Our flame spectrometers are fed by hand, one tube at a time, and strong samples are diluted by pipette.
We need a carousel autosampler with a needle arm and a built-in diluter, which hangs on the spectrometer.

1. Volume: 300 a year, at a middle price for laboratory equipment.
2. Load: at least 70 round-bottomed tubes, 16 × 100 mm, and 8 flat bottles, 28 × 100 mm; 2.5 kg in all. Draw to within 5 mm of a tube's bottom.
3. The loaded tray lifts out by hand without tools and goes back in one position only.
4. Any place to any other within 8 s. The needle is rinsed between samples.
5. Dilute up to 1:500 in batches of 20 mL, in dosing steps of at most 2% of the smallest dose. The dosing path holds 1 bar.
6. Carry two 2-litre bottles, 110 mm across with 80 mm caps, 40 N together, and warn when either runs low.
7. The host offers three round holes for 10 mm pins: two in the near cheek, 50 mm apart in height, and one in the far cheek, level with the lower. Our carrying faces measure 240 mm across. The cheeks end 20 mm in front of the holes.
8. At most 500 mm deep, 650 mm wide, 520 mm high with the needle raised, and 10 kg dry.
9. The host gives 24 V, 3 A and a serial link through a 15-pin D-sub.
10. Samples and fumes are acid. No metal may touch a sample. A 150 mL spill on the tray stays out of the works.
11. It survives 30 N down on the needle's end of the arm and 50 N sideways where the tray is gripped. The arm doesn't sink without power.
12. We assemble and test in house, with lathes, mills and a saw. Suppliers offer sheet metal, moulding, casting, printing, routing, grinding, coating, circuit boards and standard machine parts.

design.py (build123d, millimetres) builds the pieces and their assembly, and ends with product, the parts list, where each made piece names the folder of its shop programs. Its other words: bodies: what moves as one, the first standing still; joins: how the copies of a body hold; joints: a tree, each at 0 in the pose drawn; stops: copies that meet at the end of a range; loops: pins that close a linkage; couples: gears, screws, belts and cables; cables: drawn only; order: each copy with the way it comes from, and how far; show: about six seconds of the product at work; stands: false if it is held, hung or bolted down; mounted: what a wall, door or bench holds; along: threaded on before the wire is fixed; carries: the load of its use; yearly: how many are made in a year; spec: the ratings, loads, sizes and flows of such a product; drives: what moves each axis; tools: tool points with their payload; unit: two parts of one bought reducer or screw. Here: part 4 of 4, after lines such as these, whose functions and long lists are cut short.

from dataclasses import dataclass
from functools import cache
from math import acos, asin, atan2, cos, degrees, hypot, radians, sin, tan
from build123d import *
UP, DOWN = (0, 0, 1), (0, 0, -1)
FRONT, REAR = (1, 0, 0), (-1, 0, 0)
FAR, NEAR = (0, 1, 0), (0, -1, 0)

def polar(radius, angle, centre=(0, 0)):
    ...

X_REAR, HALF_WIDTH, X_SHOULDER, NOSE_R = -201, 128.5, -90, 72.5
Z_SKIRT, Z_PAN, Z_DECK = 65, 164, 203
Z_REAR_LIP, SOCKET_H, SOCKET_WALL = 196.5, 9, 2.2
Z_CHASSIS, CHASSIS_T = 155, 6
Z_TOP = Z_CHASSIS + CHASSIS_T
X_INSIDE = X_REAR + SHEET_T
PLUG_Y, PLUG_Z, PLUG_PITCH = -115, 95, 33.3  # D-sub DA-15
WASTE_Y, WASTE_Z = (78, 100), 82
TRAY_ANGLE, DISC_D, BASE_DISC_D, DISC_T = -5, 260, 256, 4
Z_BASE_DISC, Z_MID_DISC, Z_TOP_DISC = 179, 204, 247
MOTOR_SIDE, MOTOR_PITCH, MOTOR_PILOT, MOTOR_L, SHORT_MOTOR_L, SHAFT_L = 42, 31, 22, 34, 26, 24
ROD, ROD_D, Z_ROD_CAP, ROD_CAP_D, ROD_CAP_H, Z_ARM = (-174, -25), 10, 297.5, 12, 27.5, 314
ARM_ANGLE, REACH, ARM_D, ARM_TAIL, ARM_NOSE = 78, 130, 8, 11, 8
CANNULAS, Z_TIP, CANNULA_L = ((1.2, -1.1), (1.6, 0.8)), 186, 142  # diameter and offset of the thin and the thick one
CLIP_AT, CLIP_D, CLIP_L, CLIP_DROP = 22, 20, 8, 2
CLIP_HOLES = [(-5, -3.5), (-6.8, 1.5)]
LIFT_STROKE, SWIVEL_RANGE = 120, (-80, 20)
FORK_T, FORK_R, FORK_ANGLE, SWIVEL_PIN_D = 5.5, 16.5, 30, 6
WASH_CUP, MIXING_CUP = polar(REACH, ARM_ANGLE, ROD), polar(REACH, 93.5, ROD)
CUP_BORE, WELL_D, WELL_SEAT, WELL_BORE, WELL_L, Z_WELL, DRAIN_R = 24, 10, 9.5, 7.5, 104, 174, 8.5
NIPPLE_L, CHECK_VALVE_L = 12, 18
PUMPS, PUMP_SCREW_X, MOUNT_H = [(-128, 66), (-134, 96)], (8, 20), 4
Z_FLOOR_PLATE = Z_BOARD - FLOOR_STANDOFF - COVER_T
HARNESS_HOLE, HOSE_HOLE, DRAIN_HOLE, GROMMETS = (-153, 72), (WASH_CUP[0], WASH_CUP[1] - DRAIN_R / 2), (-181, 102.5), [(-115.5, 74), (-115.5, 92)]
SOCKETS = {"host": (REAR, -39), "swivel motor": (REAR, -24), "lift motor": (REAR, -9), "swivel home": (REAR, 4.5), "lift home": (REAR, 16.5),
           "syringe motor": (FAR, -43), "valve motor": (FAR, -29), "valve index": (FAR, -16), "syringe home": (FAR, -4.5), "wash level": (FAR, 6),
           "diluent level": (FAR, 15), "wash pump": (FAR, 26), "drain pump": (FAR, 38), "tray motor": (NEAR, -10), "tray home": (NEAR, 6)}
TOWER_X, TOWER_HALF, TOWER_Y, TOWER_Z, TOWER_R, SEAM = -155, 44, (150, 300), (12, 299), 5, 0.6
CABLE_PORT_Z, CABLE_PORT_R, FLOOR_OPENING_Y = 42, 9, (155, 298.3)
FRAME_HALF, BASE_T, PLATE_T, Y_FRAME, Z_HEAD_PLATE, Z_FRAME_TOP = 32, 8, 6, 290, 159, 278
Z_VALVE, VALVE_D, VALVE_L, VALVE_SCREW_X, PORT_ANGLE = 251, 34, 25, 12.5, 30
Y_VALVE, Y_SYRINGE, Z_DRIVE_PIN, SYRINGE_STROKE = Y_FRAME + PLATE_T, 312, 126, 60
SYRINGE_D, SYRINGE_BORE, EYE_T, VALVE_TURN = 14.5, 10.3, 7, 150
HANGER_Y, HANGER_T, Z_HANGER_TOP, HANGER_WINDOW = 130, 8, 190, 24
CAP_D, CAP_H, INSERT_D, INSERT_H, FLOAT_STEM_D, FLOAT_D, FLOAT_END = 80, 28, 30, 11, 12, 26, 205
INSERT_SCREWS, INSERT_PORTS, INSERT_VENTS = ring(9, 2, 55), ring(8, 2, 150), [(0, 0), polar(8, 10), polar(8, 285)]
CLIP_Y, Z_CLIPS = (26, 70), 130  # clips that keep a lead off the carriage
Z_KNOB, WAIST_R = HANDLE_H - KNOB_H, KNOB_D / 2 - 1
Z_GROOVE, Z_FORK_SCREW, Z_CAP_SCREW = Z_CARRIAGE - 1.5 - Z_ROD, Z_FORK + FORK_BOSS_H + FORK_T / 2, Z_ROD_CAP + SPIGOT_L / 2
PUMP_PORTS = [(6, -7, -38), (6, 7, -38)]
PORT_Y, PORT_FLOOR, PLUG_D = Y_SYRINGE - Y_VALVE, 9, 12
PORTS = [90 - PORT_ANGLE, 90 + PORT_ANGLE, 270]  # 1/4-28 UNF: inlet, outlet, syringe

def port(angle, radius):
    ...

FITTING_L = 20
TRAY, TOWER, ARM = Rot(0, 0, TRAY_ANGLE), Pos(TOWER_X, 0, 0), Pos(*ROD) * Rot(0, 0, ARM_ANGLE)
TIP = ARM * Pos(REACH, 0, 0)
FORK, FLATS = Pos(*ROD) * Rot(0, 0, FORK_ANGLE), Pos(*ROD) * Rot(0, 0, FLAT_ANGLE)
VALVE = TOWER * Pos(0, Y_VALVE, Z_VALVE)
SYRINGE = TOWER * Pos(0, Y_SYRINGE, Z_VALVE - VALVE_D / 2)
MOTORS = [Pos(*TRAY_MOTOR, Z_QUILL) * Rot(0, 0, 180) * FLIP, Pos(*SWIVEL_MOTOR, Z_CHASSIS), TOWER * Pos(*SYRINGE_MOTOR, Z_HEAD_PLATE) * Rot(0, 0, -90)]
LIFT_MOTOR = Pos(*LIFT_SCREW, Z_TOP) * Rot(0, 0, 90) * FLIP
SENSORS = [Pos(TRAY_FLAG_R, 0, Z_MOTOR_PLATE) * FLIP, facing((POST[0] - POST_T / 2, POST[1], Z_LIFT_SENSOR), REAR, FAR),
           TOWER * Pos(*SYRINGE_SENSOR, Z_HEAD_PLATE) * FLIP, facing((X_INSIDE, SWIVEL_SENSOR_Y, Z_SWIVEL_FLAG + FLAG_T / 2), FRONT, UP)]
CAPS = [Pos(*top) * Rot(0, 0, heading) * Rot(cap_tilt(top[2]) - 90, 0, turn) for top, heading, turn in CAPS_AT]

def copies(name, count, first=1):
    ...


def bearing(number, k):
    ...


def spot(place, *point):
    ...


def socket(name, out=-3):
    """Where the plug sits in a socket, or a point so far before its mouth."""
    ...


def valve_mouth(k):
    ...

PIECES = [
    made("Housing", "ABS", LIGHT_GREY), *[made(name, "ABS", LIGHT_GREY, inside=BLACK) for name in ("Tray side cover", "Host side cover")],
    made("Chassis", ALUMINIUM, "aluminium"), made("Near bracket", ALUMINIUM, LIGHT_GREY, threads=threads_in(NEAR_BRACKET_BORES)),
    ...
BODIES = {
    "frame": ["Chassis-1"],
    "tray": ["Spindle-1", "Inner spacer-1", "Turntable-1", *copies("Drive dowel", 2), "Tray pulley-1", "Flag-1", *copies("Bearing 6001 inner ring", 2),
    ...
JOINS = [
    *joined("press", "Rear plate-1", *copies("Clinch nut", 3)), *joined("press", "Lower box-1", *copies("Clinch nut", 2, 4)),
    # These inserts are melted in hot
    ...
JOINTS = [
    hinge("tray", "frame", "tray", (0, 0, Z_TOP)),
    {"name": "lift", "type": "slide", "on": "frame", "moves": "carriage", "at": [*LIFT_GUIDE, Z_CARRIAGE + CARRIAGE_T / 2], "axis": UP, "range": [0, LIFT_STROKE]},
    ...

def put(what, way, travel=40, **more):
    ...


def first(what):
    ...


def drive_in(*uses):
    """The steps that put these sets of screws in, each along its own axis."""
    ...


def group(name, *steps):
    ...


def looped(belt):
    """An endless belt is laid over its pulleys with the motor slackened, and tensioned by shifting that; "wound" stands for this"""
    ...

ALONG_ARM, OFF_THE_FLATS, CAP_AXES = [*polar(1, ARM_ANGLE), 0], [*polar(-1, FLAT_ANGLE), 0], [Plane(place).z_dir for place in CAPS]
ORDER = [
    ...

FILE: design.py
    group("tray pulley", first("Tray pulley-1"), put("Flag-1", UP), *drive_in("tray flag")), put("@tray pulley", DOWN), *drive_in("tray pulley"), looped("Tray belt-1"),
    # Swivel drive
    group("swivel pulley", first("Swivel pulley-1"), put(bearing("6802", 2), DOWN, 15), put(bearing("6802", 1), DOWN, 15), put(copies("Swivel pin", 2), DOWN, 20)),
    put("@swivel pulley", UP, 190), put("Clip spacer-1", UP, 25), put("Circlip-1", UP, 15), put("Swivel flag-1", UP, 20), *drive_in("swivel flag"),
    put(["Swivel stator-1", "Swivel rotor-1"], DOWN), put(copies("Washer M3", 4), UP, 5), *drive_in("swivel motor"), put("Pinion-2", UP, 20),
    *drive_in("swivel pinion"), looped("Swivel belt-1"),
    # Lift
    put(["Lift stator-1", "Lift screw-1", "Lift nut-1"], UP, 160), *drive_in("lift motor"),
    group("post", first("Lift post-1"), put("Light barrier-2", REAR), *drive_in("lift sensor")), put("@post", DOWN), *drive_in("post top"),
    put("Fork-1", DOWN),
    group("carriage", first("Carriage-1"), put(bearing("F6800", 1), DOWN, 10), put("Spacer ring-1", UP, 15), put(bearing("F6800", 2), UP, 10),
          put("Carriage bush-1", UP, 20), put("Flag-2", FRONT), *drive_in("lift flag")),
    put("@carriage", DOWN), *drive_in("lift nut"), put("Rod-1", UP, 190), put("Shim-1", DOWN, 10), put("Rod clip-1", OFF_THE_FLATS, 14), *drive_in("fork"),
    put("Pin tie-1", DOWN, 10), *drive_in("pin tie"), put("Lower buffer-1", DOWN, 15),
    put(bearing("695", 1), DOWN, 10), put("Lift foot-1", DOWN, 15), *drive_in("post foot", "lift guide foot"),
    # Corner post, pumps, board and rear plate
    put("Corner post-1", DOWN), *drive_in("corner top"),
    put(copies("Pump mount", 4), DOWN, 10), put(copies("Pump", 2), DOWN), *drive_in("pumps"),
    put(copies("Board standoff", 4), DOWN, 10), put("Board-1", DOWN), put(copies("Floor standoff", 4), DOWN, 10),
    group("rear plate", first("Rear plate-1"), put(copies("Clinch nut", 3), FRONT, 5), put("Host plug-1", REAR, 15), put(copies("Short standoff", 2), REAR, 10),
          put(copies("Nut M3", 2), FRONT, 10), put(copies("Waste barb", 2), REAR, 25),
          put(copies("Barb nut", 2), FRONT, 25), put("Light barrier-4", FRONT, 15), *drive_in("swivel sensor"), put(copies("Nut M3", 2, 3), FRONT, 10),
          put(copies("Cable clip", 2), FRONT, 5)),
    put("@rear plate", REAR), *drive_in("rear plate"),
    put("Near bracket-1", NEAR, 20), put("Far bracket-1", FAR, 20), *drive_in("brackets", "lugs"), put(copies("Hanging pin", 2), NEAR, 12), put("Hanging pin-3", FAR, 12),
    # Housing, cups and lower box
    group("housing", first("Housing-1"), put(copies("Deck insert", 2), DOWN, 10)), put("@housing", UP, 250), *drive_in("pan", "deck"),
    group("collar", first("Collar-1"), put("Wiper-1", DOWN, 15), put("Collar seal-1", DOWN, 10)), put("@collar", UP, 120),
    group("wash cup", first("Wash cup-1"), put("Drain nipple-1", DOWN, 10), put("Wash well-1", UP, 125), put("Cup seal-1", DOWN, 40)), put("@wash cup", UP, 50),
    group("mixing cup", first("Mixing cup-1"), put("Check valve-1", DOWN, 12), put("Cup seal-2", DOWN, 30)), put("@mixing cup", UP, 35),
    group("turntable", first("Turntable-1"), put(copies("Drive dowel", 2), UP, 10)), put("@turntable", UP, 20), *drive_in("turntable"),
    group("box", first("Lower box-1"), put(copies("Clinch nut", 2, 4), UP, 5), put("End cover-1", DOWN, 10), put("Foot-1", DOWN, 10), *drive_in("foot")),
    put("@box", DOWN, 70), *drive_in("box", "box floor", "corner foot"),
    # Tower
    group("tower", first("Tower base-1"), put("Syringe guide rod-1", UP, 15), *drive_in("syringe guide foot"),
          group("block", first("Syringe block-1"), put("Washer M4-3", DOWN, 5), *drive_in("lower keeper"), put("Linear bearing-1", UP, 55), put("Linear bearing-2", UP, 30),
                put("Washer M4-4", UP, 5), *drive_in("upper keeper"), group("pin", first("Drive pin-1"), put("Pin bush-1", NEAR, 25)), put("@pin", FAR, 15),
                put(["Syringe screw-1", "Syringe screw nut-1"], UP, 135), put("Flag-3", UP, 15), *drive_in("syringe nut", "syringe flag"),
                put(bearing("F695", 1), DOWN, 10), put(bearing("F695", 2), UP, 30)), put("@block", UP, 160),
          group("head", first("Head plate-1"), put("Light barrier-3", DOWN, 15), *drive_in("syringe sensor"),
                put(["Stepper stator-2", "Stepper rotor-2"], DOWN), put(copies("Washer M3", 4, 5), UP, 5), *drive_in("syringe motor"), put("Pinion-3", UP, 25),
                *drive_in("syringe pinion")), put("@head", UP, 60), put("Washer M4-2", UP, 5), *drive_in("syringe guide top"),
          put("Screw pulley-1", UP, 25), *drive_in("screw pinion"), looped("Syringe belt-1"),
          group("front", first("Front plate-1"), put(["Valve drive-1", "Valve drive shaft-1"], NEAR, 20), *drive_in("valve drive")), put("@front", FAR, 80),
          *drive_in("front plate"),
          put("Link plate-1", DOWN, 10), *drive_in("link to tower"), put("Tower hanger-1", UP, 10), *drive_in("hanger foot"),
          group("cover", first("Tray side cover-1"), put(copies("Cover insert", 4), REAR, 10), put(copies("Long standoff", 4), REAR, 10)), put("@cover", FRONT, 130),
          put("Host side cover-1", REAR, 60), *drive_in("covers")),
    put("@tower", FAR, 70), *drive_in("link to box"),
    put("Hanger spacer-1", UP, 20), put("Hanger spacer-2", DOWN, 20), put(copies("Washer M5", 2), FAR, 5), *drive_in("hanger"),
    group("stand", first("Stand-1"), put("Rail-1", UP, 12), put(copies("Rubber foot", 3), DOWN, 5)), put("@stand", DOWN, 80), *drive_in("stand"),
    group("valve", first(["Valve body-1", "Valve plug-1", "Valve hub-1"]), put(["Syringe nut-1", "Syringe barrel-1", "Syringe ferrule-1", "Plunger seal-1", "Plunger-1"], DOWN, 12)),
    put("@valve", FAR, 20), *drive_in("valve", "plunger"),
    *[put(f"Fitting-{k + 1}", port(angle, 0).z_dir, 12) for k, angle in enumerate(PORTS[:2])],
    # Arm
    put("Rod cap-1", UP, 12), *drive_in("rod cap"), put("Arm-1", ALONG_ARM, 20), *drive_in("arm"), put("Tube clip-1", ALONG_ARM, 125), put("Arm head-1", ALONG_ARM, 18),
    group("cannulas", first("Cannula guide-1"), put(["Sample cannula-1", "Dosing cannula-1"], DOWN, 35)), put("@cannulas", UP, 145), put("Guide screw-1", ALONG_ARM, 22),
    # Tray and bottle caps
    group("sample tray", first("Middle disc-1"), put("Tray hub-1", DOWN), *drive_in("hub"), put("Handle-1", UP), *drive_in("handle"),
          put(copies("Upper spacer", 4), UP), *drive_in("upper spacers"),
          put(copies("Lower spacer", 4), DOWN), *drive_in("lower spacers"),
          put("Base disc-1", DOWN), *drive_in("base disc"),
          put("Top disc-1", UP, 85), *drive_in("top disc")),
    put("@sample tray", UP, 150),
    *[group(f"cap {k}", first(f"Bottle cap-{k}"), put(f"Float switch-{k}", -axis, 35), put(f"Cap insert-{k}", axis, 10), *drive_in(f"cap {k}")) for k,
      axis in enumerate(CAP_AXES, 1)],
    put("@cap 1", UP, 90), put("@cap 2", UP, 90),
    # The leads of tower and caps are plugged in from below; then the floor is closed
    group("floor", first("Floor plate-1"), put(copies("Lead grommet", 2), DOWN, 8)), put("@floor", DOWN, 20), *drive_in("floor plate"),
]


def lead(d, finish, start, *points, end):
    """A cable or hose. start and end are its directions there; points lie on the frame unless they name another body."""
    named = [p if len(list(p)) == 2 else ("frame", p) for p in points]
    bodies, spots = [body for body, _ in named], [Vector(*p) for _, p in named]
    ways = [Vector(*start), *[((c - b).normalized() + (b - a).normalized()).normalized() for a, b, c in zip(spots, spots[1:], spots[2:])], Vector(*end)]
    return {"d": d, "finish": finish, "through": [[body, list(p), list(way.normalized())] for body, p, way in zip(bodies, spots, ways)]}


def wire(name, d, start, *points):
    return lead(d, "black rubber", start, *points, socket(name, 4), socket(name), end=-Vector(SOCKETS[name][0]))


def wrap(start, toward, part, turns):
    step, middle = (Vector(*toward) - start) * (part / turns), Vector(*start) + (0, 0, 2.2)
    return [lead(10.5, HOSE, step, middle + step * k, middle + step * (k + 0.88), end=step) for k in range(turns)]


def through_port(dx, dz):
    """From the tower's cable port through the hanger, along the lower box, and up over its front wall."""
    return [*[(TOWER_X + dx, y, CABLE_PORT_Z + dz) for y in (TOWER_Y[0] + 1, HANGER_Y - 4)], (-146 + dx, 98, 58 + dz), (-132 + dx, 81, 82 + dz)]


def through_grommet(k):
    """Straight down through the floor plate, and round toward the tower."""
    x, y = GROMMETS[k]
    return [(x, y, Z_FLOOR_PLATE + dz) for dz in (9, 3, -3)] + [(x, *polar(20, angle, (y + 20, Z_FLOOR_PLATE - 5))) for angle in (200, 230, 260)]


def along_arm(k):
    """From a cannula down under the arm, through the clip and past the rod."""
    side, drop = CLIP_HOLES[k]
    z = Z_ARM - CLIP_DROP + drop
    points = [(REACH, CANNULAS[k][1], Z_TIP + CANNULA_L), (REACH - 6, 2 + 2 * k, Z_TIP + CANNULA_L + 4.5), (REACH - 17, 6 + 2 * k, Z_ARM + 8),
              (REACH - 36, 5 + 2 * k, Z_ARM - 5 - k), (REACH - 60, -1, Z_ARM - 7 - 2 * k), (CLIP_AT + CLIP_L + 16, side, z - 2 * k),
              (CLIP_AT + CLIP_L + 2, side, z), (CLIP_AT - 2, side, z), (2, -9, z + 2), (-12, -8, z - 7), (-17, 1 + 2 * k, z - 26)]
    return [("arm", spot(ARM, *p)) for p in points]


def hanging(*points):
    """The free loop behind the housing rises and sinks with the rod."""
    return [("carriage", p) for p in points]


def cap_port(k, hole, out=0):
    return spot(CAPS[k], *INSERT_PORTS[hole], INSERT_H + out)


def dip_tube(k, hole):
    """Through a cap, and down beside the float."""
    x, y = INSERT_PORTS[hole]
    aside = (FLOAT_D / 2 + 2.5) / hypot(x, y)
    course = ((1, INSERT_H + 10), (1, INSERT_H), (1, -10), (1, -30), (0.7 * aside, -70), (aside, 30 - FLOAT_END), (aside, -FLOAT_END))
    return [spot(CAPS[k], spread * x, spread * y, z) for spread, z in course]


def pump_port(k, side):
    return spot(Pos(*PUMPS[k], Z_CHASSIS - MOUNT_H), *PUMP_PORTS[side])


GREY, HOSE = "#a3a398 rubber", "#e2e4ea plastic"
Z_NIPPLE, X_BARB = Z_DECK - SOCKET_H - NIPPLE_L, X_REAR + 18
OVER_THE_STAND = [(-112, 141, 190), (-93, 192, 225), (-70, 238, 220), (-44, 285, 205), (-23, 335, 182), (-15, 375, 169), (-14, 412, 154), (-16, 442, 126)]

# Supply: 24 V, 3 A from the host through the D-sub to the board's "host" socket, with the RS-485 pair; a 3.15 A fuse, a diode against reversal and a surge clamp follow.
#   24 V feeds five A4988 drivers, which limit their own current, and two pump switches; 5 V, 0.2 A from the board's regulator feeds logic and sensors.
#   Tray, lift and syringe motors (1 A), swivel motor (0.7 A), valve motor (0.5 A): a driver and a four-core lead each, 0.25 mm2, plugs for 3 A.
#   Wash and drain pumps (0.17 A): a 0.5 A fuse, a MOSFET with a freewheel diode and a two-core lead each.
#   Four light barriers and the valve's index: an input and a three-core lead each. Two float switches: an input and a grey two-core lead each.
#   Plugs that must not be swapped differ: host Micro-Fit 2 x 2; motors XH 4, light barriers and index XH 3, pumps XH 2; float switches PH 2.
#   The valve homes against its outlet stop; the index on its motor only shows lost steps.
#   There is no brake, fan or stop button: the host stops the drives by command or by cutting the 24 V.
CABLES = [
    wire("host", 4, FRONT, (X_REAR + 9, PLUG_Y, PLUG_Z), (-168, -108, 94), (-157, -80, 89), (-142, -54, 86)),
    wire("tray motor", 3, REAR, spot(MOTORS[0], 26, 0, 5 - MOTOR_L), (-104, -10, 140), (-98, -45, 124), (-84, -75, 108), (-74, -79, 93)),
    wire("swivel motor", 3, FRONT, spot(MOTORS[1], 26, 0, 5 - SHORT_MOTOR_L), (-135, -68, 128), (-137, -45, 114), (-139, -33, 96)),
    wire("lift motor", 3, FAR, spot(LIFT_MOTOR, 26, 0, 5 - MOTOR_L), (-166, 70, 186), (*HARNESS_HOLE, 168), (*HARNESS_HOLE, 148), (-138, 58, 112), (-127, 35, 108),
         (-129, 6, 108), (-139, -11, 96)),
    wire("syringe motor", 3, NEAR, spot(MOTORS[2], 26, 0, 5 - MOTOR_L), (-157, 178, 117), (-158, 170, 66), *through_port(-2.5, 3), (-111, 68, 86)),
    wire("valve motor", 3, NEAR, (TOWER_X + 5, Y_FRAME - 64, Z_VALVE), (-147, 200, 236), (-143, 180, 180), (-148, 171, 68), *through_port(2.5, 3), (-100, 67, 89)),
    wire("valve index", 2, NEAR, (TOWER_X + 9, Y_FRAME - 64, Z_VALVE), (-142, 203, 233), (-138, 182, 180), (-146, 175, 62), *through_port(2.5, -2), (-112, 66, 81),
         (-86, 63, 82)),
    wire("syringe home", 2, REAR, spot(SENSORS[2], -12.5, 0, 1.5), (-180, 244, 148), (-183, 205, 95), (-167, 170, 46), *through_port(-2.5, -2), (-114, 62, 79),
         (-76, 65, 80)),
    wire("tray home", 2, FAR, spot(SENSORS[0], 0, -3.2, 1.5), (44, 11, 113), (53, -2, 112), (37, -32, 111), (-6, -49, 108), (-36, -70, 98), (-52, -75, 88)),
    wire("lift home", 2, NEAR, spot(SENSORS[1], -12.5, 0, 1.5), (-143, 10, 137), (-141, 10, 112), (-137, 10.5, 93)),
    wire("swivel home", 2, DOWN, spot(SENSORS[3], -12.5, -2, 2.5), (-196, 3, 146), *[(X_INSIDE + 3.5, y + dy, Z_CLIPS) for y in CLIP_Y for dy in (-8, 0, 8)],
         (-184, 88, 122), (-164, 82, 108), (-143, 64, 103), (-130, 42, 99), (-129, 18, 99), (-134, 3, 93)),
    wire("wash pump", 3, FRONT, (PUMPS[0][0] + 64, PUMPS[0][1], 137), (-51, 68, 130), (-40, 71, 112), (-36.5, 67, 95)),
    wire("drain pump", 3, FRONT, (PUMPS[1][0] + 64, PUMPS[1][1], 137), (-57, 88, 131), (-34, 76, 114), (-25, 68, 95)),
    lead(5, GREY, FAR, socket("wash level"), socket("wash level", 4), (-61, 66, 88), (-80, 75, 94), (-102, 74, 96), (-112.5, 74, 89),
         *through_grommet(0), (-114, 108, 40), (-113.5, 130, 46), (-114, 139, 70),
         *OVER_THE_STAND, cap_port(0, 0, 13), cap_port(0, 0), end=-CAP_AXES[0]),
    lead(5, GREY, FAR, socket("diluent level"), socket("diluent level", 4), (-55, 74, 88), (-82, 90, 95), (-102, 92, 96), (-112.5, 92, 89),
         *through_grommet(1), (-119, 128, 49), (-119.8, 138, 64),
         (-120.5, 139, 92), (-122, 139, 205), (-114, 140, 240), (-100, 156, 252), (-86, 187, 252), (-67, 222, 237),
         (-69, 260, 211), (-86, 305, 181), (-97, 348, 164), (-101, 370, 141), cap_port(1, 0, 11), cap_port(1, 0), ("diluent cap", cap_port(1, 0, -4)), end=-CAP_AXES[1]),
    # From here on these are hoses, tubes and their wrap, not cables
    # Spiral wrap that binds the suction tube to its lead
    *wrap(*OVER_THE_STAND[3:5], 0.35, 2), *wrap(*OVER_THE_STAND[4:6], 1, 4),
    # Wash bottle to wash pump to well; overflow to waste; mixing cup through its check valve to drain pump to waste
    lead(6, HOSE, DOWN, pump_port(0, 0), (-123, 59, 103), end=(-0.3, 0, -1)),  # a sleeve of hose joins the suction tube to its barb
    lead(4, HOSE, DOWN, pump_port(0, 0), (-123, 59, 103), (-132, 64, 84), (-146, 84, 50), (-147.5, 114, 36), (-147.5, 134, 44), (-146, 143.5, 66), (-124, 144, 150),
         *[(x - 1, y, z + 4.5) for x, y, z in OVER_THE_STAND], *dip_tube(0, 1), end=-CAP_AXES[0]),
    lead(6, HOSE, DOWN, pump_port(0, 1), (-135, 80, 90), (-152, 95, 105), (*WASH_CUP, Z_CHASSIS - 5), (*WASH_CUP, Z_WELL - 9), end=UP),
    lead(6, HOSE, DOWN, (WASH_CUP[0], WASH_CUP[1] - DRAIN_R, Z_NIPPLE), (WASH_CUP[0], WASH_CUP[1] - DRAIN_R, 140), (-160, 94, 98), (X_BARB, WASTE_Y[1], WASTE_Z), end=REAR),
    lead(6, HOSE, DOWN, (*MIXING_CUP, Z_DECK - SOCKET_H - CHECK_VALVE_L), (*DRAIN_HOLE, Z_TOP + 2), (*DRAIN_HOLE, Z_CHASSIS), (*DRAIN_HOLE, 138),
         (-174, 105, 102), (-150, 104, 86), pump_port(1, 1), end=UP),
    lead(6, HOSE, DOWN, pump_port(1, 0), (-140, 88, 86), (-162, 80, 81), (X_BARB, WASTE_Y[0], WASTE_Z), end=REAR),
    # Sample tube to the host's nebuliser, and dosing tube to the valve
    lead(1.6, HOSE, UP, *along_arm(0), *hanging((-201, -34, 236), (-215, -26, 208), (-223, -14, 178), (-225, 10, 110)), end=(0, 0.5, -1)),
    lead(2, HOSE, UP, *along_arm(1), *hanging((-204, -28, 240), (-217, -20, 208), (-225, -8, 176), (-227, 10, 110)), (-220, 80, 85), (-209, 190, 170),
         (-209, 278, 262), (-192, 307, 278),
         spot(VALVE, *port(PORTS[1], PORT_FLOOR + FITTING_L).origin), end=-port(PORTS[1], 0).z_dir),
    # Diluent bottle to valve
    lead(2, HOSE, port(PORTS[0], 0).z_dir, spot(VALVE, *port(PORTS[0], PORT_FLOOR + FITTING_L).origin), (-128, 322, 286), (-112, 336, 258), (-100, 352, 190), (-88, 376, 140),
         *[("diluent cap", p) for p in dip_tube(1, 1)], end=-CAP_AXES[1]),
]

product = {
    "name": "Carousel autosampler with needle arm and dilution tower (AS 52 S)",
    "yearly": 300,
    "pieces": {name: row for piece in PIECES for name, row in piece.items()},
    "bodies": BODIES,
    "joins": JOINS,
    "joints": JOINTS,
    "stops": [{"joint": "lift", "at": 0, "between": ["Carriage-1", "Lower buffer-1"]}, {"joint": "lift", "at": LIFT_STROKE, "between": ["Carriage bush-1", "Upper buffer-1"]},
              *[{"joint": "syringe", "at": end, "between": ["Pin bush-1", "Front plate-1"]} for end in (0, SYRINGE_STROKE)],
              *[{"joint": "valve", "at": end, "between": ["Valve plug-1", "Valve body-1"]} for end in (0, VALVE_TURN)]],
    # The fork runs along the swivel pins at any height of the rod.
    "loops": [{"between": ["swivel pulley", "arm"], "type": "slot", "at": spot(FORK, FORK_R, 0, Z_FORK_SCREW), "axis": [*polar(1, FORK_ANGLE), 0], "along": UP}],
    "couples": [
        {"follows": "tray rotor", "drive": "tray", "between": ["Pinion-1", "Tray pulley-1"], "belt": "Tray belt-1"},
        {"follows": "lift screw", "drive": "lift", "ratio": -360 / 4, "between": ["Lift screw-1", "Lift nut-1"], "unit": True},
        {"follows": "swivel rotor", "drive": "swivel pulley", "between": ["Pinion-2", "Swivel pulley-1"], "belt": "Swivel belt-1"},
        {"follows": "syringe screw", "drive": "syringe", "ratio": 360 / 1.5, "between": ["Syringe screw-1", "Syringe screw nut-1"], "unit": True},
        {"follows": "syringe rotor", "drive": "syringe screw", "between": ["Pinion-3", "Screw pulley-1"], "belt": "Syringe belt-1"},
    ],
    "drives": [
        {"joint": "tray", "by": ["Stepper stator-1", "Stepper rotor-1"], "rated": 0.5, "peak": 0.9, "speed": 60},  # the peak is what five belt teeth in mesh bear
        {"joint": "lift", "by": ["Lift stator-1", "Lift screw-1"], "rated": 15, "peak": 60, "speed": 80},
        {"joint": "swivel", "by": ["Swivel stator-1", "Swivel rotor-1"], "rated": 0.3, "peak": 0.5, "speed": 90},
        {"joint": "syringe", "by": ["Stepper stator-2", "Stepper rotor-2"], "rated": 100, "peak": 180, "speed": 20},
        {"joint": "valve", "by": ["Valve drive-1", "Valve drive shaft-1"], "rated": 0.3, "peak": 0.45, "speed": 500},
    ],
    "tools": [{"on": "Dosing cannula-1", "at": spot(TIP, 0, 0, Z_TIP), "payload_kg": 0.01}, {"on": "Base disc-1", "at": [0, 0, Z_BASE_DISC + DISC_T], "payload_kg": 2.5}],
    "carries": [{"on": ["Base disc-1"], "newtons": 25}, {"on": ["Stand-1"], "newtons": 40}],  # a full tray; two bottles of 2 L
    "cables": CABLES,
    "order": ORDER,
    "show": [
        {"move": {"lift": LIFT_STROKE}, "seconds": 1},
        {"move": {"swivel": -36.5, "tray": 96}, "seconds": 1},
        {"move": {"lift": 20}, "seconds": 0.8},
        {"move": {"syringe": 10}, "seconds": 0.4},
        {"move": {"lift": LIFT_STROKE, "valve": VALVE_TURN}, "seconds": 0.8},
        {"move": {"swivel": 15.5, "syringe": SYRINGE_STROKE, "tray": 190}, "seconds": 1.2},
        {"move": {"lift": 60, "valve": 0}, "seconds": 0.5},
        {"move": {"syringe": 0}, "seconds": 1},
        {"move": {"lift": LIFT_STROKE}, "seconds": 0.5},
        {"move": {"swivel": 0}, "seconds": 0.4},
        {"move": {"lift": 0}, "seconds": 0.9},
    ],
    # In use it hangs by its pins in the spectrometer; off that, it stands on its four feet.
    "stands": False,
    "mounted": copies("Hanging pin", 3),
    "spec": {"grams": 8500, "volts": 24, "watts": 72, "loads": [
        {"on": "Arm-1", "newtons": 30, "way": DOWN, "at": spot(TIP, 0, 0, Z_ARM)}, {"on": "Handle-1", "newtons": 50, "way": FRONT, "at": [0, 0, Z_MID_DISC + Z_KNOB]}],
        "flows": [
        {"of": "water", "bar": 1, "in": valve_mouth(0), "out": spot(SYRINGE, 0, 0, -3), "open": {"valve": VALVE_TURN}, "shut": {"valve": 0}, "bore": 1.5},
        {"of": "water", "bar": 1, "in": spot(SYRINGE, 0, 0, -3), "out": valve_mouth(1), "open": {"valve": 0}, "shut": {"valve": VALVE_TURN}, "bore": 1.5}]},
}
